**Kick-off: six-axis collaborative robot arm for MIG welding**

Small fabrication shops can't find enough welders for short runs of brackets and frames. They want an arm that stands on the welding table, is taught by hand and works beside people. We plan 2,000 a year.

**Rating**
- Payload 5 kg at the tool face, torch and holder included. Reach 850 mm from the base's centre line with the tool face pointing down.
- Every axis at 180°/s. Base and wrists turn at least 300° each way, so that the torch can go round a pipe.
- Repeatability ±0.2 mm.
- Supply 48 V DC from our existing cabinet, about 200 W in normal use.
- IP54: grinding dust and splashes.

**Fits and limits**
- Table: 16 mm holes on a 50 mm grid. The footprint may cover 400 x 400 mm.
- The arm must also fit customers' pedestals: four M8 on a 132 mm circle, with two 8 mm pins on the same circle.
- Tool face to ISO 9409-1-50-4-M6, with 24 V and signals for a tool.
- Torch: gas-cooled, 250 A, with a clamping shank 16 mm in diameter and 28 mm long, and a 3 mm locating notch. Its angle must be adjustable, and it must be insulated from the arm. Its hose comes from an overhead boom.
- Arm mass at most 21 kg without table mounting and torch, so that two people can lift it easily.

**Safety and service**
- Contact forces to ISO/TS 15066.
- If power fails at standstill, the tool face may sink 40 mm at most. A person must be able to free a joint by hand.
- A technician must be able to exchange one joint on site with hand tools that we supply.

**Cost**
Works cost €6,500 for arm, table mounting and torch holder, tooling included. Processes and suppliers are open.

# The design

## What a stretched arm asks of each axis

I use a vertical base axis, three parallel axes (shoulder, elbow, first wrist) and two more wrist axes, each square to the last. The long links are 425 and 392.25 mm. The wrists add √(94.65² + 82.3²) = 125 mm, so the tool face can lie 943 mm from the shoulder.

Payload is 49 N. Link masses are estimates: 8.4, 2.3, 1.1, 1.1 and 0.2 kg from the upper arm outward.

| Axis | Needs | Gear's average / controller's limit |
|---|---|---|
| Base | about 50 Nm to reach 180°/s in 0.5 s (8 kg m², estimated, without the rotor) | 108 / 150 Nm |
| Shoulder | 49 x 0.943 + 53 for the links = 99 Nm, taken as 100 | 108 / 150 Nm |
| Elbow | 49 x 0.518 + 16 = 41 Nm | 108 / 150 Nm |
| Wrist 1 | 49 x 0.125 + 1 = 7 Nm | 11 / 28 Nm |
| Wrist 2 | 49 x 0.082 = 4 Nm | 11 / 28 Nm |
| Wrist 3 | 12 x 0.116 = 1.4 Nm (torch and holder, about 1.2 kg, beside the axis) | 11 / 28 Nm |

The elbow falls between the sizes. It is too much for the small joint and well within the large one. A middle size would save mass, but needs its own casting die, cap mould, boards and spares. The cost aim decides: two joint sizes, three of each.

## Choices that shape the arm

| Question | Chosen | Alternative | Why it loses |
|---|---|---|---|
| Reducer | strain wave, 101:1 | planetary | 3 arcmin of backlash is 0.74 mm at 850 mm |
| Drives | a board in every joint | all in the cabinet | motor and encoder leads of every outer joint would have to pass a 10 mm opening |
| Wires | through hollow shafts | outside the arm | they snag on fixtures and people |
| Joint seam | keyholes and a twist | screws from inside | the gear covers them |
| Torch holder | three clamped pivots | one fixed arm | a new piece for every torch angle |

## One joint, from output to cap

The order is output flange, gear, bearing plate, motor, rear bearing, brake, motor encoder, drive board, output encoder, cap. The gear's crossed rollers carry the next link; the base's set sees the same tilting moment of about 100 Nm, to be confirmed with the supplier.

At 180°/s the motor turns at 30 x 101 = 3,030 rpm. With a quarter lost in the gear, the shoulder needs 100 / (101 x 0.75) = 1.3 Nm. The frameless motor gives 1.4 Nm, a margin too thin for estimates: link masses and gear loss have to be measured, and a longer motor chosen if they are higher. Its stator is bonded into the aluminium housing, which carries off the heat.

An optical disc reads the motor. A magnet ring on the wire tube tells, within one turn of the output, which motor turn it is in.

## Holding the arm when power fails

A magnet brake round the shaft would lengthen every joint. Instead, a spring lifts a pin into a three-toothed star that is squeezed between friction washers. The stack is at most 8.2 mm high with its clips. A solenoid draws nothing when power fails and the pin rises; with the cap off, a finger can push it clear. Whoever does so must hold the link, which is then free to fall.

The star slips before the gear is overloaded: at assembly a large joint may slip at 265 Nm at most, and its gear bears 284 Nm for a moment. In a large joint, 2 x 0.35 x 155 N x 18 mm x 101 = 197 Nm at the lowest friction, against 100 Nm needed.

The price is free play before a tooth meets the pin: up to 120° / 101 = 1.19°, if the pin first comes up under a tooth. From this alone the tool face sinks 19.6 + 10.7 + 2.6 = 33 mm at full stretch. The stars also slip as they stop the fall, most when worn to 1.5 x 108 = 162 Nm, where the washers are renewed: at the shoulder, 100 Nm over 1.19° is 2.1 J, and 2.1 / (162 − 100) = 0.034 rad, up to 32 mm more before gear friction is counted. Elbow and wrist 1 add 6 mm. More teeth would reduce this, but at full speed the pin already has only about 6 ms between two teeth. Shoulder and elbow need five all the same: play under 72° / 101 = 0.71° sinks 12 + 6 + 3 mm and the slips add 19 + 2 + 2, so 44 mm. The washers must therefore also be renewed sooner, at a torque still to be worked out. Five teeth leave the pin about 3 ms and a heavier star to stop, so its spring and solenoid and the strength of tooth and pin have to be worked out again.

## A seam that opens from outside

Ten screws stand in the next link's port. The output flange passes over their heads by keyholes and is twisted 7° (wrists 10°). A rubber ring and a PTFE ring close the turning gap. With both pushed back, a slit 2.5 mm high above the washers admits a flat spanner of 2 mm.

Ten M4 at 3.7 kN hold 10 x 3.7 x 0.15 x 50 = 278 Nm by friction, against up to 265 Nm from a slipping star; the 0.15 is assumed, so a twist test has to confirm it. The grease screw then locks the twist.

## Two long links, made in two ways

The upper tube is 86 x 3 mm. At its bored ends the wall is 2.5 mm, and 100 Nm gives 7.5 MPa, so stiffness sets the size. The payload bends the 271 mm tube by 0.21 mrad from end to end; a 50 x 3 tube would tilt 5.5 times as much. Flanges are welded in with stock on them, and their faces are cut afterwards, which makes shoulder and elbow axes parallel.

The forearm tube is 75 x 2 mm. It is bonded over 25 mm spigots and pinned, so that finished pieces need no cutting after joining. A cast bend leads from the elbow into it.

## How the pieces are made at 2,000 arms a year

| Piece | Material | Process and what it asks |
|---|---|---|
| Housings, 6,000 of each size | A380 | die cast: draft, even walls, ribs; then bored |
| Caps | ABS | injection moulded, 2.2 mm shell |
| Elbow bend | A356 | gravity die cast; its curved hollow needs a sand core |
| Output flanges, bearing plates, tool flange, torch adapter | 6061-T6 | turned, then drilled or milled |
| Base, mounting plate | 6061-T6 | base turned and milled, plate milled |
| Arm tubes, their flanges, wrist adapter | 6061-T6 | turned; upper arm welded |
| Motor shafts; wire tubes | 42CrMo4; C45 | turned, with ground seats and seal track |
| Brake stars | C45 | stamped, hardened |
| Slide rings, flat rings | PTFE, NBR | turned; cut from tube |
| Bracket foot, links, lug | 7075-T6 | milled |
| Torch clamp | phenolic laminate | milled; more than 10 mm between lug screws and torch shank |

Milling the housings would avoid dies, but turns most of a block into chips 12,000 times a year. Gears, motors, bearings, seals, solenoids, encoder discs and magnets, connectors and torch are bought.

## Eight wires through a turning joint

The wire sets that feed the large joints' boards have three wires per supply pole and a bus pair; from the elbow's board onward there is one per pole. At 350 W the base carries 7.3 A, or 2.4 A per wire. Each set that crosses a joint is gripped on both sides of it, by a grommet and a tie or, in the base, the cable gland, so the twist stays off the plugs. The torch hose stays outside, on its boom.

## Building it and opening it again

Each joint is filled on the bench: motor, shaft and gear from the output end, then brake, encoders and boards from the cap end. The arm is built upward from the base. At each keyhole seam the wires are drawn through first, then the flange is twisted home and tightened; the upper tube's ends take plain screws. The caps are closed before the torch holder goes on. To exchange a joint, unplug its wires under the caps, cut their ties, take off the plugs, which were fitted after threading, and open its two connections.

## Check against the brief

| Target | Verdict |
|---|---|
| 5 kg | not shown: by the estimated masses the shoulder gear has only 8 Nm to spare on average torque; links to be weighed, output bearings and motor heat to be tested |
| Taught by hand | force needed to lead the arm to be tested |
| 850 mm, tool down | met: 918 mm at full stretch; at 850 mm the face can still stand 335 mm above the arm's foot |
| 180°/s | geared for it; to be tested |
| 300° on base and wrists | 360° for the bare arm; to be tested with the torch on, whose hose limits the travel; wire life to be tested |
| ±0.2 mm | to be tested |
| 48 V, 200 W | voltage met; use to be tested |
| IP54 | O-rings, gaskets and rings fitted; to be tested |
| Footprint | met: 340 x 340 mm of 400 x 400 |
| Table, pedestal and tool faces | met: 16.5 mm holes 300 mm apart; four M8 and two 8 mm pins on 132 mm; four M6 on 50 mm, 63 mm spigot. 24 V and signals reach an M8 socket, to be tested |
| Torch adjustable and insulated | clamp drawn for the 16 x 28 mm shank and 3 mm notch; adjustable in one plane, the wrists do the rest; insulation to be tested |
| 21 kg | estimated 18.4 kg; to be weighed |
| ISO/TS 15066 | to be tested |
| 40 mm sink | missed: at full stretch, free play and the stars' slip make up to 71 mm (44 mm with five teeth, so the washers must be renewed sooner too) before gear friction is counted, and the pin's rise adds to that |
| Release by hand | missed: by finger, but only after the cap is unscrewed with a key. Each cap needs a sunk, rubber-sealed button over the solenoid's plunger, which changes both cap moulds; once let go, it must let the pin rise again. The pin overlaps the star by 1.9 mm, so the button must push it at least that far; its travel, force and seal have to be worked out |
| Joint exchange | possible by layout with the supplied flat spanners, torque wrench and hexagon keys, but a cutter, new ties and a tool to free the plugs' contacts must join them; to be tested |
| €6,500 | not costed, quotes have to be summed before release; two joint sizes, shared dies and moulds serve it |

Weak spots, of which I accept only the shared power:
- Contact is sensed from motor current alone, and the torch itself stays hot and pointed. So every arm goes out with a safety scanner for the table, which stops it before anyone can reach the torch, and with a three-position enabling switch. For teaching by hand, the switch, which must be held, and at most 250 mm/s at the torch take the scanner's place, and the welder wears gloves and goggles. Both cost extra, which the buyer has yet to accept.
- The elbow meets the arm's own links at about 160°. A hand could be crushed there, so a limit in the controller, watched on both encoders, stops the elbow at 130° each way from stretched; the joint itself could turn further. The first wrist is then 392.25 x sin 50° = 300 mm from the upper arm's axis; less 43 for the tube and 157 for the wrists bent toward it, a hand has 100 mm. This keeps the first wrist 347 mm from the shoulder's axis, which costs some reach near the base. The torch reaches further than the wrists, and against that only scanner and enabling switch help.
- Travel ends in software, without hard stops. A fault could tear the wires, so every axis needs a limit watched on both encoders, and a turn count that outlasts a power cut, as the magnet ring repeats after each turn.
- The cabinet shares 350 W, 600 W for seconds, so the joints cannot all give full torque at full speed.
- With the torch on, the hose allows less than the full travel. Hose and boom have to be laid out for 300°, or the buyer asked for less.

The model that follows doesn't have the five-toothed stars, the release buttons, the watched limits (the elbow's 130° among them), the lasting turn count, the scanner or the enabling switch yet. Next:
1. Work out spring, solenoid, tooth and pin for five teeth at shoulder and elbow, the washers' renewal torque, and the release buttons for all caps; draw them, then test sink and release by hand. This holds up the model's release.
2. Measure how far the arm runs on when it is stopped, and set the scanner's field by that. The model needn't wait for this, but nobody works beside the arm without scanner and enabling switch.

design.py (build123d, millimetres) builds the pieces and their assembly, and ends with product, the parts list, where each made piece names the folder of its shop programs. Its other words: bodies: what moves as one, the first standing still; joins: how the copies of a body hold; joints: a tree, each at 0 in the pose drawn; stops: copies that meet at the end of a range; couples: gears, screws, belts and cables; followers: pushed along until they touch; springs: their two ends; order: each copy with the way it comes from, and how far; show: about six seconds of the product at work; stands: false if it is held, hung or bolted down; mounted: what a wall, door or bench holds; yearly: how many are made in a year; spec: the ratings, loads, sizes and flows of such a product; drives: what moves each axis; tools: tool points with their payload; harnesses: wires and cables with their ends, holds and runs, cut to length. Part 1 of 3:

FILE: design.py
"""Six-axis collaborative arm, 5 kg and 850 mm, with a MIG torch on a jointed bracket."""
import math
from functools import cache
from types import SimpleNamespace

from build123d import *


# ---------------------------------------------------------------- axes
SHOULDER_HEIGHT = 89.2
UPPER_ARM = 425
FOREARM = 392.25
WRIST_OFFSET = 109.15  # axis 5 beside axis 1
TOOL_REACH = 82.3  # axis 5 to the tool face
POSE = SimpleNamespace(foot=-65, base=-48, shoulder=42.5, elbow=30, wrist1=-14.5, wrist2=-89, wrist3=-107)
TRAVEL = 360  # of every axis, each way from the controller's zero, in which the arm lies stretched out level
FROM_ZERO = [POSE.base - POSE.foot, POSE.shoulder - 90, POSE.elbow, POSE.wrist1 + 90, POSE.wrist2 + 180, POSE.wrist3 + 180]
RATIO = 101  # flexspline held in the housing, rigid ring on the output flange

# ---------------------------------------------------------------- common to all joints
PITCH = {2.5: 0.45, 3: 0.5, 4: 0.7, 5: 0.8, 6: 1, 8: 1.25, 10: 1.5, 12: 1.5}
CLEARANCE = {2.5: 2.7, 3: 3.4, 4: 4.5, 5: 5.5, 6: 6.6, 8: 8.5, 10: 10.5}
DRAFT, STOCK = 1.5, 0.5  # of the castings
LEAD = 0.3  # lead-in chamfers
PLAY, PRESS, BOND = 0.06, 0.04, 0.05  # on the diameter: pilots, press fits, bonded seats
RETAINED, GLUE_LINE = 0.03, 0.12  # on the diameter: centring seats with retaining compound, and the forearm's epoxy laps
BEARING_GRIP = 0.012  # seats m5 on the shaft
GEAR_FIT = 0.01  # on the diameter: bearing plate and gear share one bore of the housing, which is warmed to take them, so that the cam runs true within 0.02
SLIDE_RING_W, FLAT_RING_W, NECK_L, COLLAR = 2, 3.5, 2, 0.5
SEAM_ANGLES = [side * a for side in (1, -1) for a in range(30, 180, 30)]  # five screws on each side of the guide pin
SEAM_HEADS = {3: (5.5, 2), 4: (7, 2.8)}  # across flats, and height
SEAM_SPANNER_T = 2  # the flat crowfoot that is made with the flanges' tooling; the bared slit is 2.5 high above the washers
GUIDE_PIN_D, GUIDE_PIN_L, GUIDE_PIN_IN = 3, 6, 3.5
GUIDE_GROOVE_W, GUIDE_GROOVE_DEPTH = 3.3, 3
O_RING_CORD, O_GROOVE_Z, O_GROOVE_W, O_GROOVE_DEPTH = 1, 4.25, 1.3, 0.8
GREASE_Z, GREASE_D, GREASE_THREAD, GREASE_WELL_D = 2.3, 2.5, 6, 4  # its screw goes through the port's rim into the flange, and so also locks the seam's twist
GREASE_SEAT_D, GREASE_SEAT_SUNK = 6.5, 0.2  # flat seat of that screw's sealing washer
PILOT_H, PILOT_W = 2, 2  # lip that centres the flange on the rigid ring
SEAL_W, SEAL_TRACK_L, SEAL_TRACK_UNDER = 3, 6, 0.08  # the lip runs on a hardened band of the wire tube, plunge ground within h11
WAVE_SQUEEZE = 0.5  # wave washers are drawn so much higher than their room
FRICTION_T, DISC_T, BOARD_T, PLATE_T = 1, 0.5, 1.6, 1
POST_AF, POST_STUD, POST_RIB, POST_SEAT_D, POST_HOLE_D = 5.5, 6, 6, 8, 3.5
# The brake. A stop at full speed leaves 0.3 J in a large star; its long teeth and the pin's free stem take that as springs, at 0.9 kN and under 1200 MPa; both are hardened.
# The teeth reach 2 over the pin's head, and pass the standoffs' corners by 1.3 or more.
STAR_TEETH, STAR_T, TOOTH_TIP_W, STAR_GAP, BRAKE_STROKE = 3, 1.2, 3, 0.6, 2.5
STAR_GUARD_T, STAR_GUARD_H = 2, 5
PIN_HEAD_T, PIN_STALK_D, PIN_PLAY, PIN_WELL_D, PIN_BOSS_W, PIN_SPARE = 2.5, 4, 0.04, 7, 11, 1
PIN_VENT_W, PIN_VENT_H = 1.25, 1  # the pin's guide goes right through, and breathes into the motor's room by a step in the gear's seat
PIN_SPRING_D, PIN_SPRING_WIRE, PIN_SPRING_L, PIN_SPRING_FREE, PIN_SPRING_COILS = 6.3, 0.4, 10, 18, 14  # 0.43 N with the pin up, 0.62 N with it down
SOLENOID_SIZE, SOLENOID_OHMS, POLE_H, PLUNGER_D = (10, 13, 20), 24, 6, 5  # 1.2 N at the start of its stroke
ROD_D, ROD_L, ROD_COLLAR_D, ROD_HOLE_D = 2, 10, 3.2, 4  # the plunger's brass push rod, which only touches the pin's end
SOLENOID_PINS = [(x, y) for x in (-2.5, 2.5) for y in (-5, 5)]
READER_H, READER_GAP, HUB_LIP, HUB_SPIGOT_W = 0.9, 2.5, 0.8, 1  # the code disc's reader hangs under the board; the gap counts from its face
MAGNET_D, MAGNET_T, MAGNET_SHIM_T, MAGNET_SHIM_W, MAGNET_SCREW_L = 30, 4, 0.5, 3, 6  # the shim is picked by a depth gauge laid on the spacers
POLE_PAIRS, POLE_W, HALL_ROWS, SENSOR_H, SENSOR_GAP = 32, 1.28, 3.6, 0.9, 0.4  # nonius ring and its sensor
SENSOR_R = POLE_PAIRS * POLE_W / math.pi - HALL_ROWS / 2  # midway between master and nonius track
SPACER_D, SPACER_H, SPACER_SPIGOT = 5, 7, 3.6
BOARD_SCREW_L = 6  # one M2.5 screw serves the encoder boards and the tool board
ENCODER_BOARD_X, ENCODER_BOARD_Y, ENCODER_BOARD_T = (-4, 16), (-11, 13), 1  # the sensor is its origin
ENCODER_HOLES = [(4.5, 9.5), (12.5, 7)]
ENCODER_SOCKET, DRIVE_ENCODER_SOCKET = (8.5, -7.5), (8.5, -9)  # both open toward -y
BUSH_L, BUSH_WALL, BUSH_RIM, BUSH_BARB, BUSH_SLIT = 3.6, 1, 0.6, 0.35, 2.4
TIE_BAR_W, TIE_BAR_GAP = 2, 4.5  # on the slotted plate, beyond the board's flat edge
CAP_WALL, CAP_SEAT_T, CAP_DRAFT, CAP_BEAD_OUT, CAP_BEAD_H, CAP_SCALLOP_W = 2.2, 2.5, 1.5, 1.5, 3.5, 8
CAP_ROOT_R = 1  # round the washer's flat seat, and where a scallop's back meets the shell
GASKET_T, GASKET_GAP, GASKET_W = 2, 1.3, 3.1  # closed-cell EPDM
GASKET_PIN_ROOM = 1.3  # the foam keeps so far off the brake pin's head; in the wrists that takes a bay in its inner edge
SEALING_WASHER = (6, 3.1, 0.5)
MOTOR_SLOTS, MOTOR_POLES, AIR_GAP = 18, 20, 0.6
SUPPLY_VOLTS, WRIST_FUSE_AMPS, FUSED = 48, 3.15, "+48V_OUT"
SOCKET_REFS = {"tube power": "J1", "tube bus": "J2", "port power": "J3", "port bus": "J4", "motor": "J5", "encoder": "J6"}
ENCODER_NETS = ["+5V", "GND", "ENC_CS", "ENC_SCK", "ENC_MISO", "ENC_MOSI"]
TOOL_NETS = {"AI0": "white", "AI1": "brown", "DI1": "green", "DI0": "yellow", "+24V": "grey", "DO1": "pink", "DO0": "blue", "GND": "red"}  # by pin


def joint_size(**sizes):
    """One joint size with the levels of its parts. Origin where joint axis and port axis cross; output at -z, cap at +z, port at +x."""
    j = SimpleNamespace(**sizes)
    j.barrel_r = j.d / 2 + 0.25
    j.recess = j.flange_t - COLLAR
    j.port_face = j.port - j.recess
    j.face_z = -j.out - j.recess
    j.shoulder_z = -j.out + SLIDE_RING_W + FLAT_RING_W
    j.neck_z = j.shoulder_z - NECK_L
    j.gear_z = j.face_z + j.flange_t
    j.brim_z = j.gear_z + j.gear_l
    j.seat_z = j.brim_z + j.bearing_plate_t
    j.stack_z = j.seat_z + 1 + j.winding_h
    j.stack_top = j.stack_z + j.stack_l
    j.web_z = j.stack_top + j.winding_h + 1
    j.deck_z = j.web_z + j.wall
    j.hub_top = j.web_z + j.bearing_w + j.lip_t
    j.clip_z = j.hub_top + 0.5
    j.flats_z = j.clip_z + j.clip_t / 2
    j.star_z = j.clip_z + j.clip_t + FRICTION_T
    j.clutch_z = j.star_z + STAR_T + FRICTION_T
    j.top_clip_z = j.clutch_z + j.clutch_spring[3] - WAVE_SQUEEZE
    j.code_hub_z = j.top_clip_z + j.clip_t + 0.4
    j.pad_z = j.deck_z + j.pad_h
    j.board_z = j.pad_z + j.posts[0]
    j.board_top = j.board_z + BOARD_T
    j.shaft_top = j.board_z - READER_H - READER_GAP  # level with the code disc's face
    j.disc_z = j.shaft_top - DISC_T
    j.disc_bore = j.shaft_d + 2 * HUB_SPIGOT_W
    j.magnet_z = j.board_top + SPACER_H - SENSOR_H - SENSOR_GAP - MAGNET_T
    j.plate_z = j.board_top + j.posts[1]
    j.plate_top = j.plate_z + PLATE_T
    j.tube_l = j.magnet_z + MAGNET_T - j.face_z
    j.pin_z = j.star_z - STAR_GAP - PIN_HEAD_T
    j.boss_z = j.pin_z - PIN_SPARE
    j.tall_angles = [a for a in j.post_angles if math.cos(math.radians(a)) > 0]  # the posts on the port's side
    return j


LARGE = joint_size(
    name="Large", d=116, out=65.2, port=70.65, blend=10, wall=3.5, shelf_t=6, neck_d=113, rim_z=39, rim_slant=20,
    cap_z=67, cap_slant=8, cap_edge=9, post_angles=(45, 135, 225, 315), post_r=50, posts=(20, 15, 15), pad_h=3,
    screw=4, seam_r=50, seam_screw_l=16, seam_thread=9, seam_torque=3, keyhole_d=8.5, twist=7, flange_t=8, channel_w=22, pocket_depth=36, rib_t=2.5,
    gear=25, gear_d=110, gear_l=34, ring_l=24, brim_t=3, race_r=44, roller=3.5, spline_d=62, rigid_d=85, cam_l=9, cam_bore=28,
    gear_screws=12, gear_screw_r=51, gear_screw_l=35, flange_screws=16, flange_screw_r=38.5, flange_screw_l=16,
    stator_d=85, stator_bore=63, stack_l=13, winding_h=5.5, stator_rim=2.2, rotor_bore=51, lead_angle=255, lead_slot=10, lead_room=4.5,
    shaft_d=30, shaft_bore=21, bearing_d=42, bearing_w=7, inner_ring_d=33.8, lip_t=2, bearing_plate_t=4, preload_spring=(41.6, 35, 0.5, 2.2),
    tube_d=16, tube_bore=12, tube_seat=15, mouth_bush=(10, 12, 7, 18), seal_d=22, disc_d=44,
    friction_d=42, shaft_flats=28, star_r=44, tooth_w=9, brake_angle=180, pin_r=47, pin_head_d=10, solenoid_r=47, stem_d=5, stem_l=30,
    clip_t=1.5, clip_groove=28.6, clip_back=3.5, clip_lug=5, clutch_spring=(42, 30.4, 0.45, 2.5),
    board_r=54, board_flat=44, encoder_angle=110, magnet_angle=160, plate_r=38, plate_hub=11.7, grommet=(6, 2.5, 9, 1.5), meander_w=1.5, meander_pitch=5, meanders=4,
    sockets={"tube power": (27, 7), "tube bus": (27, -7), "port power": (37.5, 16), "port bus": (38, -16), "motor": (8, -45)},
    power_pins=3, motor_amps=9, motor_wire=16, motor_lead_l=100, tail_rise=14, tube_tails=(42, 42), port_tails=(40, 40),
    rated=108, peak=150)  # what the gear bears on average, and the controller's limit
SMALL = joint_size(
    name="Small", d=75, out=47.3, port=47.35, blend=7, wall=2.5, shelf_t=5, neck_d=72.5, rim_z=24.5, rim_slant=21,
    cap_z=55.5, cap_slant=0, cap_edge=10, post_angles=(60, 180, 300), post_r=29, posts=(15, 12, 10), pad_h=2,
    screw=3, seam_r=31, seam_screw_l=12, seam_thread=6, seam_torque=1.3, keyhole_d=6.8, twist=10, flange_t=6.5, channel_w=15, pocket_depth=21, rib_t=2,
    gear=14, gear_d=70, gear_l=23.5, ring_l=16.5, brim_t=2.4, race_r=26.5, roller=2.5, spline_d=36, rigid_d=50, cam_l=6, cam_bore=16,
    gear_screws=8, gear_screw_r=32, gear_screw_l=25, flange_screws=8, flange_screw_r=22, flange_screw_l=10,
    stator_d=50, stator_bore=35, stack_l=14, winding_h=4, stator_rim=1.6, rotor_bore=26, lead_angle=248, lead_slot=7, lead_room=3.5,
    shaft_d=17, shaft_bore=13, bearing_d=26, bearing_w=5, inner_ring_d=19.9, lip_t=1.5, bearing_plate_t=3, preload_spring=(25.6, 21.4, 0.3, 1.6),
    tube_d=10, tube_bore=7, tube_seat=9, mouth_bush=(5, 7, 5, 11), seal_d=14, disc_d=28,
    friction_d=24, shaft_flats=15.5, star_r=24.5, tooth_w=5.5, brake_angle=212, pin_r=28.5, pin_head_d=12, solenoid_r=28, stem_d=4, stem_l=25,
    clip_t=1, clip_groove=16.2, clip_back=2.3, clip_lug=3.8, clutch_spring=(24, 17.2, 0.2, 1.5),
    board_r=33.5, board_flat=27.5, encoder_angle=143, magnet_angle=90, plate_r=22, plate_hub=8.7, grommet=(4, 1.8, 6.5, 1.2), meander_w=1, meander_pitch=3.2, meanders=3,
    sockets={"tube power": (20.5, 3), "tube bus": (21, -5.5), "port power": (20.5, 14), "port bus": (21, -14), "motor": (2.5, -27.5)},
    power_pins=1, motor_amps=1.5, motor_wire=22, motor_lead_l=70, tail_rise=11, tube_tails=(34, 36), port_tails=(32, 35),
    rated=11, peak=28)

# ---------------------------------------------------------------- mounting plate and base
TABLE_PLATE_SIDE, TABLE_PLATE_T, TABLE_PLATE_CORNER, TABLE_PLATE_EDGE, PLATE_THREAD = 340, 25, 10, 1, 18
TABLE_HOLE_D, TABLE_HOLE_EDGE, TABLE_HOLE_PITCH = 16.5, 0.5, 300  # on the 50 mm grid of a system 16 welding table
BASE_D, BASE_EDGE_H, BASE_CONE_H, BASE_ROOM_D, BASE_FLOOR = 149, 12, 19, 86, 3
BASE_H = SHOULDER_HEIGHT - LARGE.out
BASE_FACE = BASE_H - LARGE.recess
BASE_BOLT_R, BASE_SEAT_H, BASE_POCKET_W = 66, 10, 15
BASE_PIN_D, BASE_PIN_L, BASE_PIN_IN = 8, 16, 7
GLAND_X, GLAND_Z, GLAND_POCKET_W, GLAND_POCKET_R, GLAND_THREAD, GLAND_H, SUPPLY_CABLE_D = -64, 8.2, 32, 6, 9, 19, 6.5
EARTH_Z, EARTH_SEAT_X, EARTH_THREAD = 6, 73.5, 12
GREASE_NOTCH_W, GREASE_NOTCH_Z = 22, 15.7

# ---------------------------------------------------------------- upper arm, elbow bend and forearm
UPPER_TUBE_D, UPPER_TUBE_BORE, UPPER_TUBE_SEAT = 86, 80, 81
TUBE_FLANGE_T, TUBE_COLLAR_D, TUBE_COLLAR_H, TUBE_SPIGOT_L, TUBE_FLANGE_BORE, TUBE_SCREW_SUNK = 3.5, 90, 3, 8, 75, 2
# The flanges are welded in with stock on them. Faces, pilots, O-ring grooves and pin holes are cut afterwards, the second end located by the first, which makes axes 2 and 3 parallel.
TUBE_PIN_HOLE_D = 3.03
TUBE_FLANGE_TOP = LARGE.recess + TUBE_FLANGE_T
UPPER_TUBE_Z = TUBE_FLANGE_TOP + TUBE_COLLAR_H
UPPER_TUBE_L = UPPER_ARM - 2 * (LARGE.port_face + UPPER_TUBE_Z)
FOREARM_SIDE = WRIST_OFFSET - SMALL.out - SMALL.port  # forearm's axis beside axis 1
BEND_RIM = LARGE.port - FOREARM_SIDE
BEND_FACE = BEND_RIM - LARGE.recess
BEND_END, BEND_WALL, BEND_BOSS_H = 63, 4, 14
BEND_ROWS = [((58, 50), (-58, 41)), ((58, 46), (-54, 21)), ((58.5, 42.5), (-41, 1)), ((59.5, 40), (-21, -17)),
             ((60.5, 38.5), (5, -30)), ((61.5, 37.8), (34, -36.5))]  # inner and outer point (x, z) of each round section
FOREARM_D, FOREARM_BORE, FOREARM_SEAT, FOREARM_SPIGOT_L, FOREARM_SPIGOT_BORE = 75, 71, 72, 25, 63
ADAPTER_NECK_D, ADAPTER_NECK_BORE, ADAPTER_SPIGOT_BORE = 52, 44, 65
ADAPTER_SHOULDER = SMALL.shoulder_z - SMALL.face_z
FOREARM_TUBE_L = FOREARM - SMALL.port_face - ADAPTER_SHOULDER - BEND_END
RADIAL_PINS, RADIAL_PIN_D, RADIAL_PIN_L = (10, 17), 3, 6  # from each end of the tube
RADIAL_SEAT_D, RADIAL_HOLE_D = 2.98, 3.05  # the pins are solid, and are pressed into the spigots while the epoxy is wet, so that they seal their holes
# A lip just inside each mouth of the long links has a hole for the tie that holds the wires.
TIE_LIP_T, TIE_LIP_EDGE, TIE_LIP_BAR, TIE_HOLE_D = 3, 0.8, 2.5, 6
TUBE_FLANGE_LIP, ADAPTER_LIP = (28, 6), (13, ADAPTER_SHOULDER)  # inner radius, and depth behind the face
FOREARM_PINS = [*RADIAL_PINS, *(FOREARM_TUBE_L - z for z in RADIAL_PINS)]

# ---------------------------------------------------------------- tool flange, to ISO 9409-1-50-4-M6
TOOL_L = TOOL_REACH + SMALL.face_z
TOOL_SPIGOT_D, TOOL_SPIGOT_L, TOOL_RECESS_D, TOOL_RECESS_L, TOOL_BOLT_R, TOOL_THREAD_L, TOOL_PIN_D = 63, 6.5, 31.5, 6, 25, 8.5, 6
TOOL_LINE_Z, TOOL_LINE_W, TOOL_LINE_DEPTH = -2, 1, 0.2  # the fine line round the rim
TOOL_ROOM_D, TOOL_ROOM_L, TOOL_WELL_D, TOOL_WELL_L = 53, 14, 36, 3
TOOL_BOARD_D, TOOL_BOARD_THREAD, TOOL_BOSS_R, TOOL_BOSS_ANGLES = 50, 5.5, 21.5, (35, 155, 275)  # the board stands on three bosses, clear of the floor; their holes pass beside the tool's bolt holes
TOOL_RELIEF_W, TOOL_RELIEF_ARC = 8, 84  # the floor between the bosses
TOOL_SOCKETS = [(21, 250, 160), (21, 203, 113), (19, -38, 180)]  # radius, angle and turn of power, bus and the socket's leads
TOOL_TIE_R, TOOL_TIE_ANGLE, TOOL_TIE_PITCH, TOOL_TIE_HOLE_D = 7, 45, 6.5, 3
SOCKET_X, SOCKET_Z, SOCKET_FLAT_H, SOCKET_PITCH, SOCKET_TAIL, SOCKET_NUT_H, SOCKET_H = 34.5, -10, 14, 0.75, 8, 2.5, 9.5
SOCKET_CAP_D, SOCKET_CAP_L, SOCKET_CAP_THREAD, SOCKET_CAP_KNURL_W, SOCKET_CAP_RIBS = 10, 9, 6, 3, 24

# ---------------------------------------------------------------- torch bracket; z from the adapter's underside
TORCH_ADAPTER_T, TORCH_ADAPTER_RIM, TORCH_ADAPTER_SUNK = 16, 6, 7
FOOT_W, FOOT_T, FOOT_NOSE, FOOT_HEEL, FOOT_THROAT = 28, 16, 18, -32, -14
FOOT_PINS, FOOT_SCALLOP_D, FOOT_SCALLOP_L = [(-24, 0), (12, 0)], 12, 24  # the scallops let two of the adapter's screws out
FOOT_WASHER = (25, 10.5, 4)
FOOT_SEAT_D, FOOT_SCREW_L = 26, 35
KNUCKLE_R, TONGUE_T, FORK_DEPTH, PIVOT_SCREW = 15, 8, 19, 8
TONGUE_HALF = TONGUE_T / 2 - 0.05
LINK_L, LINK_W, LINK_H, LINK_WAIST = 62, 22, 20, 20
LINK_ANGLES = (24, -2)  # from plumb
PIVOTS = [(-32, -42)]
for lean in LINK_ANGLES:
    PIVOTS.append((PIVOTS[-1][0] - LINK_L * math.sin(math.radians(lean)), PIVOTS[-1][1] - LINK_L * math.cos(math.radians(lean))))
LUG_NECK, LUG_L, LUG_SCREW_Y, LUG_THREAD = 21, 29, 13, 14
CLAMP_W, CLAMP_H, CLAMP_L, CLAMP_JAW_L, CLAMP_SLIT, CLAMP_BORE, CLAMP_SCREW_X, CLAMP_SCREW_SUNK = 36, 28, 32, 21, 2, 16, -14, 6
TORCH_PIN_X, TORCH_PIN_D, TORCH_PIN_L, TORCH_PIN_OUT = 11.5, 3, 10, 3  # keys the torch by the notch in its shoulder
TORCH_X, TORCH_Z = PIVOTS[2][0] - LUG_L - CLAMP_L, PIVOTS[2][1]
TORCH_BODY_D, TORCH_BODY_TOP, HOSE_D, GUARD_L, GUARD_PITCH, GUARD_WIRE = 25, 52, 16, 84, 9, 2.4
HOSE_WAY = [(-95, -30, 30), (-40, -55, 72), (20, -55, 102), (85, -25, 130),
            (160, 40, 180), (205, 100, 285), (165, 120, 395), (65, 110, 450), (-5, 85, 455)]  # slack for the last joint's turn, on the way to its hanger
NECK_D, NECK_DROP, NECK_BEND_R, NECK_BEND, NECK_END = 14, 76, 60, 35, 22
NOZZLE_D, NOZZLE_L, HOLDER_NUT_L = 20, 55, 8

UP = (Align.CENTER, Align.CENTER, Align.MIN)
DOWN = (Align.CENTER, Align.CENTER, Align.MAX)
TAPER = math.tan(math.radians(DRAFT))


# ================================================================ features that many pieces share
def polar(r, angle):
    return r * math.cos(math.radians(angle)), r * math.sin(math.radians(angle))


def bolt_circle(r, count):
    """Evenly spaced places that straddle the x axis."""
    return [polar(r, (k + 0.5) * 360 / count) for k in range(count)]


def seam_places(j):
    return [polar(j.seam_r, a) for a in SEAM_ANGLES]


def half_section(points):
    """The (radius, z) outline of a round piece; a third number rounds that corner."""
    with BuildSketch(Plane.XZ) as outline:
        Polygon(*[p[:2] for p in points], align=None)
        for r, z, corner in (p for p in points if len(p) == 3):
            fillet(outline.vertices().sort_by_distance((r, z, 0))[0], corner)
    return outline.sketch


def ring(outside, bore, length):
    with BuildPart() as piece:
        with BuildSketch():
            Circle(outside / 2)
            Circle(bore / 2, mode=Mode.SUBTRACT)
        extrude(amount=length)
    return piece.part


def curved_slot(r, start, arc, width):
    with BuildSketch() as slot:
        SlotArc(Edge.make_three_point_arc(*[polar(r, start + arc * k / 2) for k in range(3)]), width)
    return slot.sketch


def drill_depth(d, thread):
    return thread + 2 * PITCH[d]


def tapped_holes(d, thread):
    """Blind threads at the current locations, with the tap drill's run-out below."""
    Cylinder(d / 2, thread, align=DOWN, mode=Mode.SUBTRACT)
    Cylinder((d - PITCH[d]) / 2, drill_depth(d, thread), align=DOWN, mode=Mode.SUBTRACT)


def drilled_holes(d, depth):
    """Blind holes at the current locations that end in the drill's point."""
    Cylinder(d / 2, depth, align=DOWN, mode=Mode.SUBTRACT)
    with Locations((0, 0, -depth)):
        Cone(0, d / 2, 0.3 * d, align=DOWN, mode=Mode.SUBTRACT)


def recess_profile(j):
    r = j.neck_d / 2
    return [(r + LEAD, j.recess), (r, j.recess - LEAD), (r, 0)]


def grease_place(d):
    """On a seam's outside of that diameter, opposite the guide pin."""
    return Pos(-d / 2, 0, GREASE_Z) * Rot(0, -90, 0)


def grease_seat(j):
    return grease_place(j.d - 2 * GREASE_SEAT_SUNK)


def cut_port(j, place, spot_faced=True):
    """What takes an output flange: pilot recess, ten threads, and the holes of guide pin and grease screw."""
    revolve(place * half_section([(0, j.recess + 2), (j.d / 2 + 1, j.recess + 2), (j.d / 2 + 1, j.recess), *recess_profile(j), (0, 0)]), place.z_axis, mode=Mode.SUBTRACT)
    with Locations(place):
        with Locations(*seam_places(j)):
            tapped_holes(j.screw, j.seam_thread)
        with Locations((j.seam_r, 0)):
            Cylinder(GUIDE_PIN_D / 2 - 0.01, GUIDE_PIN_IN, align=DOWN, mode=Mode.SUBTRACT)
        with Locations(grease_seat(j)):
            Cylinder(CLEARANCE[3] / 2, GREASE_THREAD, mode=Mode.SUBTRACT)
            if spot_faced:
                Cylinder(GREASE_SEAT_D / 2, j.blend / 4, align=UP, mode=Mode.SUBTRACT)


def track(j, angle, width):
    """The slot along which a screw or pin moves as the seam is twisted home."""
    start, end = Vector(polar(j.seam_r, angle)), Vector(polar(j.seam_r, angle + j.twist))
    SlotCenterPoint((start + end) / 2, end, width)


def keyholes(j):
    with BuildSketch() as holes:
        for angle in SEAM_ANGLES:
            track(j, angle, CLEARANCE[j.screw])
            with Locations(polar(j.seam_r, angle + j.twist)):
                Circle(j.keyhole_d / 2)
    return holes.sketch


def guide_groove(j):
    with BuildSketch() as groove:
        track(j, 0, GUIDE_GROOVE_W)
    return groove.sketch


def flange_rim(j):
    """From a flange's face along its pilot, over the O-ring groove."""
    r, floor = (j.neck_d - PLAY) / 2, j.neck_d / 2 - O_GROOVE_DEPTH
    return [(r - LEAD, 0), (r, LEAD), (r, O_GROOVE_Z), (floor, O_GROOVE_Z), (floor, O_GROOVE_Z + O_GROOVE_W), (r, O_GROOVE_Z + O_GROOVE_W)]


def slanted(z, angle):
    """A plane across the joint's axis that rises toward the port."""
    return Plane(Pos(0, 0, z) * Rot(0, -angle, 0))


def port_place(j):
    return Pos(j.port_face, 0, 0) * Rot(0, 90, 0)


def pin_place(j):
    return Rot(0, 0, j.brake_angle) * Pos(j.pin_r, 0, j.pin_z)


# ================================================================ housings
def housing_skin(j):
    with BuildPart() as skin:
        Cylinder(j.barrel_r, 2 * j.d, rotation=(0, 0, 180))
        with BuildSketch(Plane.YZ):
            Circle(j.d / 2)
        extrude(amount=j.d)
        fillet([e for e in skin.edges() if e.geom_type not in (GeomType.CIRCLE, GeomType.LINE)], j.blend)
        split(bisect_by=slanted(j.rim_z, j.rim_slant), keep=Keep.BOTTOM)
        split(bisect_by=Plane.XY.offset(j.shoulder_z))
        split(bisect_by=Plane.YZ.offset(j.port + STOCK), keep=Keep.BOTTOM)
        with Locations((0, 0, j.shoulder_z)):
            Cone(j.neck_d / 2 + 0.3, j.neck_d / 2 + STOCK, NECK_L + STOCK, align=DOWN)
    return skin.part


def housing_bores(j):
    """Radius and far end of each bore from the output end: gear, brake pin's vent, stator, end winding, bearing, lip."""
    return [((j.gear_d + GEAR_FIT) / 2, j.seat_z), (j.pin_r - j.stem_d / 2 + PIN_VENT_W, j.seat_z + PIN_VENT_H),
            ((j.stator_d + BOND) / 2, j.stack_top), (j.stator_d / 2 - j.stator_rim + 0.8, j.web_z),
            ((j.bearing_d + RETAINED) / 2, j.web_z + j.bearing_w), (j.bearing_d / 2 - 1.5, j.hub_top)]


def housing_bore_profile(j):
    points, z = [], j.neck_z
    for r, end in housing_bores(j):
        points += [(r + LEAD, z), (r, z + LEAD), (r, end)]
        z = end
    return points


def gear_room(j):
    """The bores as cast, with stock and draft."""
    points, z = [(0, j.neck_z - STOCK)], j.neck_z - STOCK
    for r, end in housing_bores(j):
        end -= STOCK * (end != j.hub_top)
        points += [(r - 0.3, z), (r - 0.3 - 0.16 * math.sqrt(end - z), end)]
        z = end
    with BuildPart() as room:
        revolve(half_section([*points, (0, z)]))
    return room.part


def board_room(j):
    """The hollow under the cap, round the motor's cup, less the ribs that carry posts and brake pin."""
    floor, top = j.seat_z + j.shelf_t, j.cap_z + 5
    wall_r, cup_r, hub_r = j.barrel_r - j.wall - 0.3, j.stator_d / 2 + j.wall - 0.5, j.bearing_d / 2 + j.wall
    with BuildPart() as room:
        revolve(half_section([(0, top), (wall_r + (top - floor) * 0.0175, top), (wall_r, floor, 1.5), (cup_r + (j.deck_z - floor) * TAPER, floor, 1.5),
                              (cup_r, j.deck_z), (hub_r + 0.3, j.deck_z, 1), (hub_r, j.hub_top), (0, j.hub_top)]))
        post_ribs = [(a, j.pad_z + STOCK, min(j.post_r - 3.5, cup_r - 1), POST_RIB) for a in j.post_angles]
        for angle, level, start, width in [*post_ribs, (j.brake_angle, j.boss_z, j.pin_r - PIN_BOSS_W / 2, PIN_BOSS_W)]:
            with BuildSketch(Plane.XY.offset(level)):
                with PolarLocations(start, 1, angle):
                    Rectangle(j.barrel_r - start, width, align=(Align.MIN, Align.CENTER))
            extrude(amount=floor - level - 1, taper=-DRAFT, mode=Mode.SUBTRACT)
        guard, arc = j.star_z + STAR_GUARD_H, math.degrees((j.channel_w / 2 + 3) / j.star_r)
        with BuildSketch(Plane.XY.offset(guard)):  # keeps the port's wires off the brake star
            add(sector(j.star_r + 1, j.star_r + 1 + STAR_GUARD_T, -arc, arc))
        extrude(amount=floor - guard - 1, taper=-DRAFT, mode=Mode.SUBTRACT)
        with BuildSketch(Plane.XY.offset(j.seat_z - 2 * STOCK)):  # the motor's leads ride up this slot as the stator slides in
            with PolarLocations(j.stator_d / 2 + j.lead_room, 1, j.lead_angle):
                Rectangle((j.stator_d - j.stator_bore) / 2, j.lead_slot, align=(Align.MAX, Align.CENTER))
        extrude(amount=j.deck_z - j.seat_z + 3 * STOCK, taper=-2)
    return room.part


def port_room(j):
    """The port's ribbed hollow and its wire channel, from the port's face inward."""
    r, deep, ring_r = j.d / 2 - j.wall - 0.3, j.pocket_depth, j.seam_r - 2 * j.screw - 1
    top, spread = Plane.XY.offset(STOCK), deep * TAPER
    with BuildPart() as room:
        with Locations(top):
            Cone(r - spread, r, deep, align=DOWN)
        with Locations((0, 0, -j.port_face)):
            Cylinder(j.barrel_r, 2 * j.d, rotation=(0, 90, 0), mode=Mode.SUBTRACT)
        revolve(half_section([(ring_r, STOCK), (ring_r + j.rib_t, STOCK), (ring_r + j.rib_t + spread, -deep), (ring_r - spread, -deep)]), mode=Mode.SUBTRACT)
        spokes = [Rot(0, 0, a) for a in (0, *SEAM_ANGLES)]
        with BuildSketch(top):  # screw bosses
            with Locations(*[turn * Pos(j.seam_r + 3, 0) for turn in spokes]):
                SlotCenterToCenter(6, 2 * j.screw)
        extrude(amount=-deep, taper=-DRAFT, mode=Mode.SUBTRACT)
        with BuildSketch(top):  # radial ribs
            for angle in (0, *SEAM_ANGLES):
                start = j.channel_w / 2 if abs(angle) < 150 else ring_r + 0.5
                with PolarLocations(start, 1, angle):
                    Rectangle(j.seam_r - start, j.rib_t, align=(Align.MIN, Align.CENTER))
        extrude(amount=-deep, taper=-DRAFT, mode=Mode.SUBTRACT)
        with BuildSketch(top):  # the channel's wall
            SlotCenterPoint((-r / 2, 0), (0, 0), j.channel_w + 2 * j.rib_t)
        extrude(amount=-deep, taper=-DRAFT, mode=Mode.SUBTRACT)
        with BuildSketch(top):
            SlotCenterPoint(((j.channel_w / 2 - r) / 2, 0), (0, 0), j.channel_w)
        extrude(amount=j.barrel_r - j.wall - 2.5 - j.port_face, taper=3)
        with Locations(top):
            Cone(j.neck_d / 2 - 0.7, j.neck_d / 2 - 0.3, j.recess, align=UP)
    return room.part


def gear_thread(j):
    return j.gear_screw_l - j.ring_l - j.bearing_plate_t + 1.5


def housing(j):
    with BuildPart() as piece:
        add(housing_skin(j))
        add(board_room(j), mode=Mode.SUBTRACT)
        add(port_place(j) * port_room(j), mode=Mode.SUBTRACT)
        neck = [(j.neck_d / 2 + 1, j.shoulder_z), (j.neck_d / 2, j.shoulder_z), (j.neck_d / 2, j.neck_z + LEAD), (j.neck_d / 2 - LEAD, j.neck_z)]
        revolve(half_section([(0, j.face_z), (j.neck_d / 2 + 1, j.face_z), *neck, *housing_bore_profile(j), (0, j.hub_top + 1)]), mode=Mode.SUBTRACT)
        cut_port(j, port_place(j))
        with Locations(*[Pos(x, y, j.seat_z) * Rot(180, 0, 0) for x, y in bolt_circle(j.gear_screw_r, j.gear_screws)]):
            tapped_holes(j.screw, gear_thread(j))
        with Locations(*[(*polar(j.post_r, a), j.pad_z) for a in j.post_angles]):
            Cylinder(POST_SEAT_D / 2, 2 * STOCK, align=UP, mode=Mode.SUBTRACT)
            tapped_holes(3, POST_STUD + 1)
        with Locations(pin_place(j)):  # the spring's well, in which the stem is free to bend, and the reamed guide below it
            Cylinder(PIN_WELL_D / 2, PIN_SPRING_L, align=DOWN, mode=Mode.SUBTRACT)
            Cylinder(j.stem_d / 2, j.pin_z - j.seat_z, align=DOWN, mode=Mode.SUBTRACT)
    return piece.part


# ================================================================ caps and seam rings
def cap_seat_z(j, angle):
    """Underside of the cap's screw seat at that post."""
    return j.plate_top + j.posts[2] * (angle in j.tall_angles)


def cap_scallop(inset):
    """The recess for a cap screw, open toward +x, or with inset its back inside the cap. z = 0 is the seat's underside."""
    with BuildPart() as scallop:
        with BuildSketch(Plane.XY.offset(0 if inset else CAP_SEAT_T)):
            SlotCenterPoint((8, 0), (0, 0), CAP_SCALLOP_W + 2 * inset)
        extrude(amount=25, taper=-CAP_DRAFT)
        fillet(scallop.faces().sort_by(Axis.Z)[0].edges(), CAP_ROOT_R + inset)
    return scallop.part


def cap_dome(j, inset):
    """The cap's crown with its scallops, or with inset the room inside it."""
    r, high = j.barrel_r + 0.7 - inset, j.cap_z + 15
    with BuildPart() as dome:
        Cone(r, r - high * math.tan(math.radians(CAP_DRAFT)), high, align=UP)
        split(bisect_by=slanted(j.cap_z - inset, j.cap_slant), keep=Keep.BOTTOM)
        fillet(dome.faces().sort_by(Axis.Z)[-1].edges(), j.cap_edge - inset)
        with Locations(*[Rot(0, 0, a) * Pos(j.post_r, 0, cap_seat_z(j, a)) for a in j.post_angles]):
            add(cap_scallop(inset), mode=Mode.SUBTRACT)
        if inset:
            fillet(dome.edges(Select.NEW), CAP_ROOT_R)
    return dome.part


def cap_skin(j):
    r, low = j.barrel_r + CAP_BEAD_OUT, j.rim_z + GASKET_GAP
    with BuildPart() as skin:
        Cone(r + low * 0.0175, r - low * 0.0175, 2 * low, align=UP)
        split(bisect_by=slanted(low + CAP_BEAD_H, j.rim_slant), keep=Keep.BOTTOM)
        fillet(skin.faces().sort_by(Axis.Z)[-1].edges(), 0.8)
        add(cap_dome(j, 0))
        split(bisect_by=slanted(low, j.rim_slant))
    return skin.part


def cap(j):
    with BuildPart() as piece:
        add(cap_skin(j))
        add(cap_dome(j, CAP_WALL), mode=Mode.SUBTRACT)
        with Locations(*[(*polar(j.post_r, a), cap_seat_z(j, a)) for a in j.post_angles]):
            Cylinder(CLEARANCE[3] / 2, CAP_SEAT_T, align=UP, mode=Mode.SUBTRACT)
    return piece.part


def gasket_axes(j, inset=0):
    r = j.barrel_r + 0.7 - inset
    return r / math.cos(math.radians(j.rim_slant)), r


def gasket_outline(j):
    slant, (x, y), bay = math.radians(j.rim_slant), polar(j.pin_r, j.brake_angle), j.pin_head_d / 2 + GASKET_PIN_ROOM
    with BuildSketch() as outline:
        Ellipse(*gasket_axes(j))
        Ellipse(*gasket_axes(j, GASKET_W), mode=Mode.SUBTRACT)
        with Locations(((x - GASKET_T * math.sin(slant)) / math.cos(slant), y)):
            Ellipse(bay / math.cos(slant), bay, mode=Mode.SUBTRACT)
    return outline.sketch


def cap_gasket(j):
    with BuildPart() as piece:
        extrude(gasket_outline(j), GASKET_T)
    return piece.part


def slide_ring_sizes(j):
    return j.d + 0.5, j.neck_d + 0.1, SLIDE_RING_W


def flat_ring_sizes(j):
    return 2 * j.barrel_r, j.neck_d - 0.2, FLAT_RING_W + 0.4  # stretched on, and squeezed so that it presses the slide ring


# ================================================================ output flange, shaft and bearing plate
def flange_back(j):
    """From the rim over the pilot lip to the rigid ring's seat."""
    t, r = j.flange_t, j.rigid_d / 2 + 0.02
    return [((j.neck_d - PLAY) / 2, t), (r + PILOT_W, t), (r + PILOT_W, t + PILOT_H), (r + LEAD, t + PILOT_H), (r, t + PILOT_H - LEAD), (r, t)]


def grease_r(j):
    return j.spline_d / 2 - 1


def grease_depth(j):
    return j.neck_d / 2 - grease_r(j) - 1.5


def output_flange(j):
    seat = j.tube_seat / 2
    with BuildPart() as piece:
        revolve(half_section([(seat, 0), *flange_rim(j), *flange_back(j), (seat, j.flange_t)]))
        extrude(keyholes(j), amount=j.flange_t, mode=Mode.SUBTRACT)
        extrude(guide_groove(j), amount=GUIDE_GROOVE_DEPTH, mode=Mode.SUBTRACT)
        with Locations(Rot(180, 0, 0)):
            with Locations(*bolt_circle(j.flange_screw_r, j.flange_screws)):
                CounterBoreHole(CLEARANCE[j.screw] / 2, 0.75 * (j.screw + 1), j.screw + 0.3)
        with Locations(grease_place(j.neck_d)):
            Hole(1.5, GREASE_THREAD)
            drilled_holes(GREASE_D, grease_depth(j))
        with Locations((-grease_r(j), 0, j.flange_t)):
            drilled_holes(GREASE_WELL_D, j.flange_t - GREASE_Z)
    return piece.part


def wire_tube_ends(j):
    """The tube's outline from each end to its shoulder: seat in the flange, seat of the magnet ring."""
    seat = (j.tube_seat - RETAINED) / 2
    return [[(seat - 0.2, end), (seat, end + math.copysign(0.5, length)), (seat, end + length)] for end, length in ((0, j.flange_t), (j.tube_l, -MAGNET_T - MAGNET_SHIM_T))]


def wire_tube(j):
    r, bore, band, (low, high) = j.tube_d / 2, j.tube_bore / 2, (j.tube_d - SEAL_TRACK_UNDER) / 2, wire_tube_ends(j)
    with BuildPart() as piece:
        revolve(half_section([(bore + LEAD, 0), *low, (band, j.flange_t), (band, j.flange_t + SEAL_TRACK_L), (r, j.flange_t + SEAL_TRACK_L), (r, high[-1][1]), *high[::-1],
                              (bore + LEAD, j.tube_l), (bore, j.tube_l - LEAD), (bore, LEAD)]))
    return piece.part


def shaft_ends(j):
    """The motor shaft's outline from each end up to the rotor's collar: gear end, brake end."""
    cam, r, step, rotor = (j.cam_bore + PRESS) / 2, (j.shaft_d + BEARING_GRIP) / 2, j.inner_ring_d / 2 - 0.2, (j.rotor_bore - 0.03) / 2
    low, collar = j.gear_z + 1, rotor + 1
    gear_end = [(cam - LEAD, low), (cam, low + 0.8), (cam, low + j.cam_l), (r - 0.2, low + j.cam_l), (r, low + j.cam_l + 0.5), (r, j.seat_z), (step, j.seat_z),
                (step, j.seat_z + 1.5), (collar, j.seat_z + 1.5)]
    brake_end = [(r - LEAD, j.shaft_top), (r, j.shaft_top - 0.5), (r, j.web_z), (step, j.web_z), (step, j.stack_top + 2), (rotor - LEAD, j.stack_top + 2),
                 (rotor, j.stack_top + 2 - LEAD), (rotor, j.stack_z - 2), (collar, j.stack_z - 2)]
    return gear_end, brake_end


def shaft_seal_seat(j):
    low = j.gear_z + 1
    return [(j.seal_d / 2 + 0.2, low), (j.seal_d / 2, low + 0.5), (j.seal_d / 2, low + SEAL_W), (j.shaft_bore / 2, low + SEAL_W)]


def clip_grooves(j):
    """Lower flank of each circlip groove; the spring presses the clips outward."""
    return [j.clip_z, j.top_clip_z - 0.1]


def motor_shaft(j):
    gear_end, brake_end = shaft_ends(j)
    with BuildPart() as piece:
        revolve(half_section([*gear_end, *brake_end[::-1], (j.shaft_bore / 2, j.shaft_top), *shaft_seal_seat(j)[::-1]]))
        for z in clip_grooves(j):
            add(Pos(0, 0, z) * ring(j.shaft_d + 2, j.clip_groove, j.clip_t + 0.1), mode=Mode.SUBTRACT)
        with Locations((0, 0, j.flats_z)):  # two flats drive the friction washers
            with PolarLocations(j.shaft_flats / 2, 2):
                Box(j.shaft_d, j.shaft_d, j.shaft_d, align=(Align.MIN, Align.CENTER, Align.MIN), mode=Mode.SUBTRACT)
    return piece.part


def bearing_plate_sides(j):
    """Outside and bore of the bearing plate; z = 0 seats in the housing."""
    r, t, seat = j.gear_d / 2, j.bearing_plate_t, j.bearing_d / 2 + 0.005
    floor = WAVE_SQUEEZE - j.bearing_w - j.preload_spring[3]
    low, hub = floor - j.lip_t, j.bearing_d / 2 + j.wall
    return ([(hub - LEAD, low), (hub, low + LEAD), (hub, -t), (r - LEAD, -t), (r, LEAD - t), (r, -0.5), (r - 0.5, 0)],
            [(seat + LEAD, 0), (seat, -LEAD), (seat, floor), (j.preload_spring[1] / 2, floor), (j.preload_spring[1] / 2, low)])


def bearing_plate(j):
    outside, bore = bearing_plate_sides(j)
    with BuildPart() as piece:
        revolve(half_section(outside + bore))
        with Locations(*bolt_circle(j.gear_screw_r, j.gear_screws)):
            Hole(CLEARANCE[j.screw] / 2)
    return piece.part


# ================================================================ brake, encoders, boards and slotted plate
def star_outline(j):
    """Corners of the brake star with their radii; one tooth points along x. Between the teeth its rim follows the friction washers."""
    rim, pitch = j.friction_d / 2 + 0.5, 360 / STAR_TEETH
    a, b = (math.degrees(math.asin(w / 2 / r)) for w, r in ((j.tooth_w, rim), (TOOTH_TIP_W, j.star_r)))
    corners = [(rim, -a, 4), (j.star_r, -b, 1), (j.star_r, b, 1), (rim, a, 4), *[(rim, a + (pitch - 2 * a) * k / 4, rim / 2) for k in (1, 2, 3)]]
    return [(*polar(r, pitch * k + turn), corner) for k in range(STAR_TEETH) for r, turn, corner in corners]


def brake_star(j):
    corners = star_outline(j)
    with BuildPart() as piece:
        with BuildSketch() as flat:
            Polygon(*[c[:2] for c in corners], align=None)
            for x, y, corner in corners:
                fillet(flat.vertices().sort_by_distance((x, y, 0))[0], corner)
            Circle(j.shaft_d / 2 + 0.1, mode=Mode.SUBTRACT)
        extrude(amount=STAR_T)
    return piece.part


def brake_pin_ends(j):
    """The pin's outline from each end to its head, whose underside is z = 0: stem, and the stalk that the solenoid pushes."""
    stem, stalk, top = (j.stem_d - PIN_PLAY) / 2, PIN_STALK_D / 2, j.board_top - ROD_L - j.pin_z
    return [(stem - LEAD, -j.stem_l), (stem, LEAD - j.stem_l), (stem, 0)], [(stalk, top), (stalk, PIN_HEAD_T)]


def brake_pin(j):
    stem, stalk = brake_pin_ends(j)
    with BuildPart() as piece:
        revolve(half_section([(0, -j.stem_l), *stem, (j.pin_head_d / 2, 0), (j.pin_head_d / 2, PIN_HEAD_T), *stalk[::-1], (0, stalk[0][1])]))
    return piece.part


def make_pin_spring():
    return ring(PIN_SPRING_D, PIN_SPRING_D - 2 * PIN_SPRING_WIRE, PIN_SPRING_L)


def code_hub_sides(j):
    """Outside and bore from the open end. A spigot centres the disc, and a lip stops on the shaft's end."""
    r, seat, spigot, top = j.disc_d / 2, (j.shaft_d + BEARING_GRIP + RETAINED) / 2, (j.disc_bore - RETAINED) / 2, j.shaft_top + HUB_LIP
    return ([(r - LEAD, j.code_hub_z), (r, j.code_hub_z + LEAD), (r, j.disc_z), (spigot, j.disc_z), (spigot, top)],
            [(seat + LEAD, j.code_hub_z), (seat, j.code_hub_z + LEAD), (seat, j.shaft_top), (j.shaft_bore / 2, j.shaft_top), (j.shaft_bore / 2, top)])


def code_hub(j):
    outside, bore = code_hub_sides(j)
    with BuildPart() as piece:
        revolve(half_section(outside + bore[::-1]))
    return piece.part


def encoder_place(j):
    return Rot(0, 0, j.encoder_angle) * Pos(SENSOR_R, 0, 0)


def solenoid_place(j):
    return Rot(0, 0, j.brake_angle) * Pos(j.solenoid_r, 0, 0)


def drive_board_outline(j):
    with BuildSketch() as flat:
        Circle(j.board_r)
        with Locations((j.board_flat, 0)):  # the wires from the port come up here
            Rectangle(j.d, j.d, align=(Align.MIN, Align.CENTER), mode=Mode.SUBTRACT)
        with Locations(polar(j.board_r, j.lead_angle)):  # and the motor's leads here
            Circle(j.lead_slot * 0.75, mode=Mode.SUBTRACT)
        Circle(j.tube_d / 2 + BUSH_WALL, mode=Mode.SUBTRACT)  # its bush centres both sensors on the wire tube
    return flat.sketch


def drive_board(j):
    with BuildPart() as piece:
        extrude(drive_board_outline(j), amount=BOARD_T)
        with Locations(*[polar(j.post_r, a) for a in j.post_angles]):
            Hole(POST_HOLE_D / 2)
        with Locations(*[encoder_place(j) * Pos(*p) for p in ENCODER_HOLES]):
            Hole(SPACER_SPIGOT / 2 + 0.05)
        with Locations(solenoid_place(j)):
            Hole(ROD_HOLE_D / 2)
            with Locations(*SOLENOID_PINS):
                Hole(0.5)
    return piece.part

def encoder_board_outline():
    (x0, x1), (y0, y1) = ENCODER_BOARD_X, ENCODER_BOARD_Y
    with BuildSketch() as flat:
        with Locations(((x0 + x1) / 2, (y0 + y1) / 2)):
            RectangleRounded(x1 - x0, y1 - y0, 3)
    return flat.sketch


def make_encoder_board():
    with BuildPart() as piece:
        extrude(encoder_board_outline(), amount=ENCODER_BOARD_T)
        with Locations(*ENCODER_HOLES):
            Hole(CLEARANCE[2.5] / 2)
    return piece.part


def sector(r0, r1, start, end):
    with BuildSketch() as flat:
        with BuildLine():
            inner, outer = (CenterArc((0, 0), r, start, end - start) for r in (r0, r1))
            Line(inner @ 0, outer @ 0)
            Line(inner @ 1, outer @ 1)
        make_face()
    return flat.sketch


def slotted_plate_outline(j):
    """A band between the posts, from which two meandering arms carry the grommet over the wire tube. The wires from the port are tied to its bar."""
    hub, first, arm = j.plate_hub, j.post_angles[0] - 12, 72
    band, bar = hub + j.meanders * j.meander_pitch + j.meander_w, j.board_flat + TIE_BAR_GAP + TIE_BAR_W / 2
    with BuildSketch() as flat:
        Circle(j.plate_r)
        for angle in j.post_angles:
            with PolarLocations((j.post_r + j.plate_r) / 2, 1, angle):
                SlotCenterToCenter(j.post_r - j.plate_r, 7)
        add(sector(hub, j.plate_r + 1, -first, first), mode=Mode.SUBTRACT)
        add(sector(hub, band, first + arm, 360 - first - arm), mode=Mode.SUBTRACT)
        for k in range(j.meanders + 1):
            r = hub + k * j.meander_pitch
            bridge = math.degrees((j.meander_pitch - j.meander_w) / r)
            start, end = (first - 1, first + arm - bridge) if (j.meanders - k) % 2 else (first + bridge, first + arm + 1)
            add(sector(r, r + j.meander_w, start, end), mode=Mode.SUBTRACT)
            add(sector(r, r + j.meander_w, -end, -start), mode=Mode.SUBTRACT)
        fillet([v for v in flat.vertices() if Vector(v).length < j.plate_r - 1], 0.4 * j.meander_w)
        add(curved_slot(bar, -j.post_angles[0], 2 * j.post_angles[0], TIE_BAR_W))
        with Locations(*[polar(bar + TIE_BAR_W / 2 - 3.5, a) for a in j.tall_angles]):
            Circle(3.5)
        Circle(j.grommet[0] / 2, mode=Mode.SUBTRACT)
        with Locations(*[polar(j.post_r, a) for a in j.post_angles]):
            Circle(1.6, mode=Mode.SUBTRACT)
    return flat.sketch


def slotted_plate(j):
    with BuildPart() as piece:
        extrude(slotted_plate_outline(j), amount=PLATE_T)
    return piece.part


# ================================================================ the made pieces of the two joint sizes
def make_large_housing(): return housing(LARGE)
def make_small_housing(): return housing(SMALL)
def make_large_cap(): return cap(LARGE)
def make_small_cap(): return cap(SMALL)
def make_large_cap_gasket(): return cap_gasket(LARGE)
def make_small_cap_gasket(): return cap_gasket(SMALL)
def make_large_slide_ring(): return ring(*slide_ring_sizes(LARGE))
def make_small_slide_ring(): return ring(*slide_ring_sizes(SMALL))
def make_large_flat_ring(): return ring(*flat_ring_sizes(LARGE))
def make_small_flat_ring(): return ring(*flat_ring_sizes(SMALL))
def make_large_output_flange(): return output_flange(LARGE)
def make_small_output_flange(): return output_flange(SMALL)
def make_large_wire_tube(): return wire_tube(LARGE)
def make_small_wire_tube(): return wire_tube(SMALL)
def make_large_motor_shaft(): return motor_shaft(LARGE)
def make_small_motor_shaft(): return motor_shaft(SMALL)
def make_large_bearing_plate(): return bearing_plate(LARGE)
def make_small_bearing_plate(): return bearing_plate(SMALL)
def make_large_brake_star(): return brake_star(LARGE)
def make_small_brake_star(): return brake_star(SMALL)
def make_large_brake_pin(): return brake_pin(LARGE)
def make_small_brake_pin(): return brake_pin(SMALL)
def make_large_code_hub(): return code_hub(LARGE)
def make_small_code_hub(): return code_hub(SMALL)
def make_large_drive_board(): return drive_board(LARGE)
def make_small_drive_board(): return drive_board(SMALL)
def make_large_slotted_plate(): return slotted_plate(LARGE)
def make_small_slotted_plate(): return slotted_plate(SMALL)


# ================================================================ mounting plate and base
BASE_BOLTS = bolt_circle(BASE_BOLT_R, 4)
BASE_PINS = [polar(BASE_BOLT_R, a) for a in (90, 270)]
PLATE_BOLTS = [polar(BASE_BOLT_R, POSE.foot + a) for a in range(45, 360, 90)]
PLATE_PINS = [polar(BASE_BOLT_R, POSE.foot + a) for a in (90, 270)]
TABLE_HOLES = [(x * TABLE_HOLE_PITCH / 2, y * TABLE_HOLE_PITCH / 2) for x in (-1, 1) for y in (-1, 1)]
BASE_OUTSIDE = [(LARGE.d / 2, BASE_H), (LARGE.d / 2, BASE_CONE_H), (LARGE.d / 2 + 3, BASE_CONE_H), (BASE_D / 2, BASE_EDGE_H), (BASE_D / 2, 0.5), (BASE_D / 2 - 0.5, 0)]


def mounting_plate_outline():
    with BuildSketch() as flat:
        RectangleRounded(TABLE_PLATE_SIDE, TABLE_PLATE_SIDE, TABLE_PLATE_CORNER)
    return flat.sketch


def make_mounting_plate():
    with BuildPart() as piece:
        extrude(mounting_plate_outline(), amount=TABLE_PLATE_T)
        chamfer(piece.faces().sort_by(Axis.Z)[-1].edges(), TABLE_PLATE_EDGE)
        with Locations((0, 0, TABLE_PLATE_T)):
            with Locations(*TABLE_HOLES):
                CounterSinkHole(TABLE_HOLE_D / 2, TABLE_HOLE_D / 2 + TABLE_HOLE_EDGE, counter_sink_angle=90)
            with Locations(*PLATE_BOLTS):
                tapped_holes(8, PLATE_THREAD)
            with Locations(*PLATE_PINS):
                Hole(BASE_PIN_D / 2 - 0.01, BASE_PIN_L - BASE_PIN_IN)
    return piece.part


def make_base():
    with BuildPart() as piece:
        revolve(half_section([(0, 0), (0, BASE_FLOOR), (BASE_ROOM_D / 2, BASE_FLOOR), (BASE_ROOM_D / 2, BASE_H), *BASE_OUTSIDE]))
        cut_port(LARGE, Pos(0, 0, BASE_FACE), spot_faced=False)
        with BuildSketch(Plane.XY.offset(BASE_SEAT_H)):  # seats of the four bolts
            with PolarLocations(BASE_BOLT_R + 8, 4, 45):
                SlotCenterToCenter(16, BASE_POCKET_W)
        extrude(amount=BASE_H, mode=Mode.SUBTRACT)
        with Locations(*BASE_BOLTS):
            Hole(CLEARANCE[8] / 2)
        with Locations(*BASE_PINS):
            Cylinder(BASE_PIN_D / 2 + 0.015, BASE_PIN_IN + 1, align=UP, mode=Mode.SUBTRACT)
        with BuildSketch():
            with Locations((GLAND_X, 0)):
                RectangleRounded(20, GLAND_POCKET_W, GLAND_POCKET_R, align=(Align.MAX, Align.CENTER))
        extrude(amount=BASE_H, mode=Mode.SUBTRACT)
        with BuildSketch(Plane.XY.offset(GREASE_NOTCH_Z)):  # seat of the grease screw
            with Locations((GREASE_SEAT_SUNK - LARGE.d / 2, 0)):
                RectangleRounded(20, GREASE_NOTCH_W, GLAND_POCKET_R, align=(Align.MAX, Align.CENTER))
        extrude(amount=BASE_H, mode=Mode.SUBTRACT)
        with Locations(Pos(GLAND_X, 0, GLAND_Z) * Rot(0, -90, 0)):
            Hole(6, GLAND_THREAD)
            Hole((12 - PITCH[12]) / 2, -GLAND_X - BASE_ROOM_D / 2 + 1)
        with Locations(Pos(EARTH_SEAT_X, 0, EARTH_Z) * Rot(0, 90, 0)):
            Box(2 * BASE_H, GLAND_POCKET_W, 20, align=UP, mode=Mode.SUBTRACT)
            tapped_holes(6, EARTH_THREAD)
    return piece.part


# ================================================================ upper arm
TUBE_FLANGE_BACK = [((UPPER_TUBE_SEAT - 0.1) / 2 - 0.5, UPPER_TUBE_Z + TUBE_SPIGOT_L), ((UPPER_TUBE_SEAT - 0.1) / 2, UPPER_TUBE_Z + TUBE_SPIGOT_L - 0.5),
                    ((UPPER_TUBE_SEAT - 0.1) / 2, UPPER_TUBE_Z), (UPPER_TUBE_D / 2, UPPER_TUBE_Z), (TUBE_COLLAR_D / 2, TUBE_FLANGE_TOP + 1), (TUBE_COLLAR_D / 2, TUBE_FLANGE_TOP),
                    (LARGE.d / 2 - 0.5, TUBE_FLANGE_TOP), (LARGE.d / 2, TUBE_FLANGE_TOP - 0.5), (LARGE.d / 2, LARGE.recess + 0.1)]


def tie_lip(r, z):
    """The lip's edge, from the face's side inward."""
    return [(r + TIE_LIP_EDGE, z), (r, z + TIE_LIP_EDGE), (r, z + TIE_LIP_T - TIE_LIP_EDGE), (r + TIE_LIP_EDGE, z + TIE_LIP_T)]


def tie_hole(r, z):
    """On the side of the port's wire channel."""
    return -r - TIE_LIP_BAR - TIE_HOLE_D / 2, 0, z + TIE_LIP_T
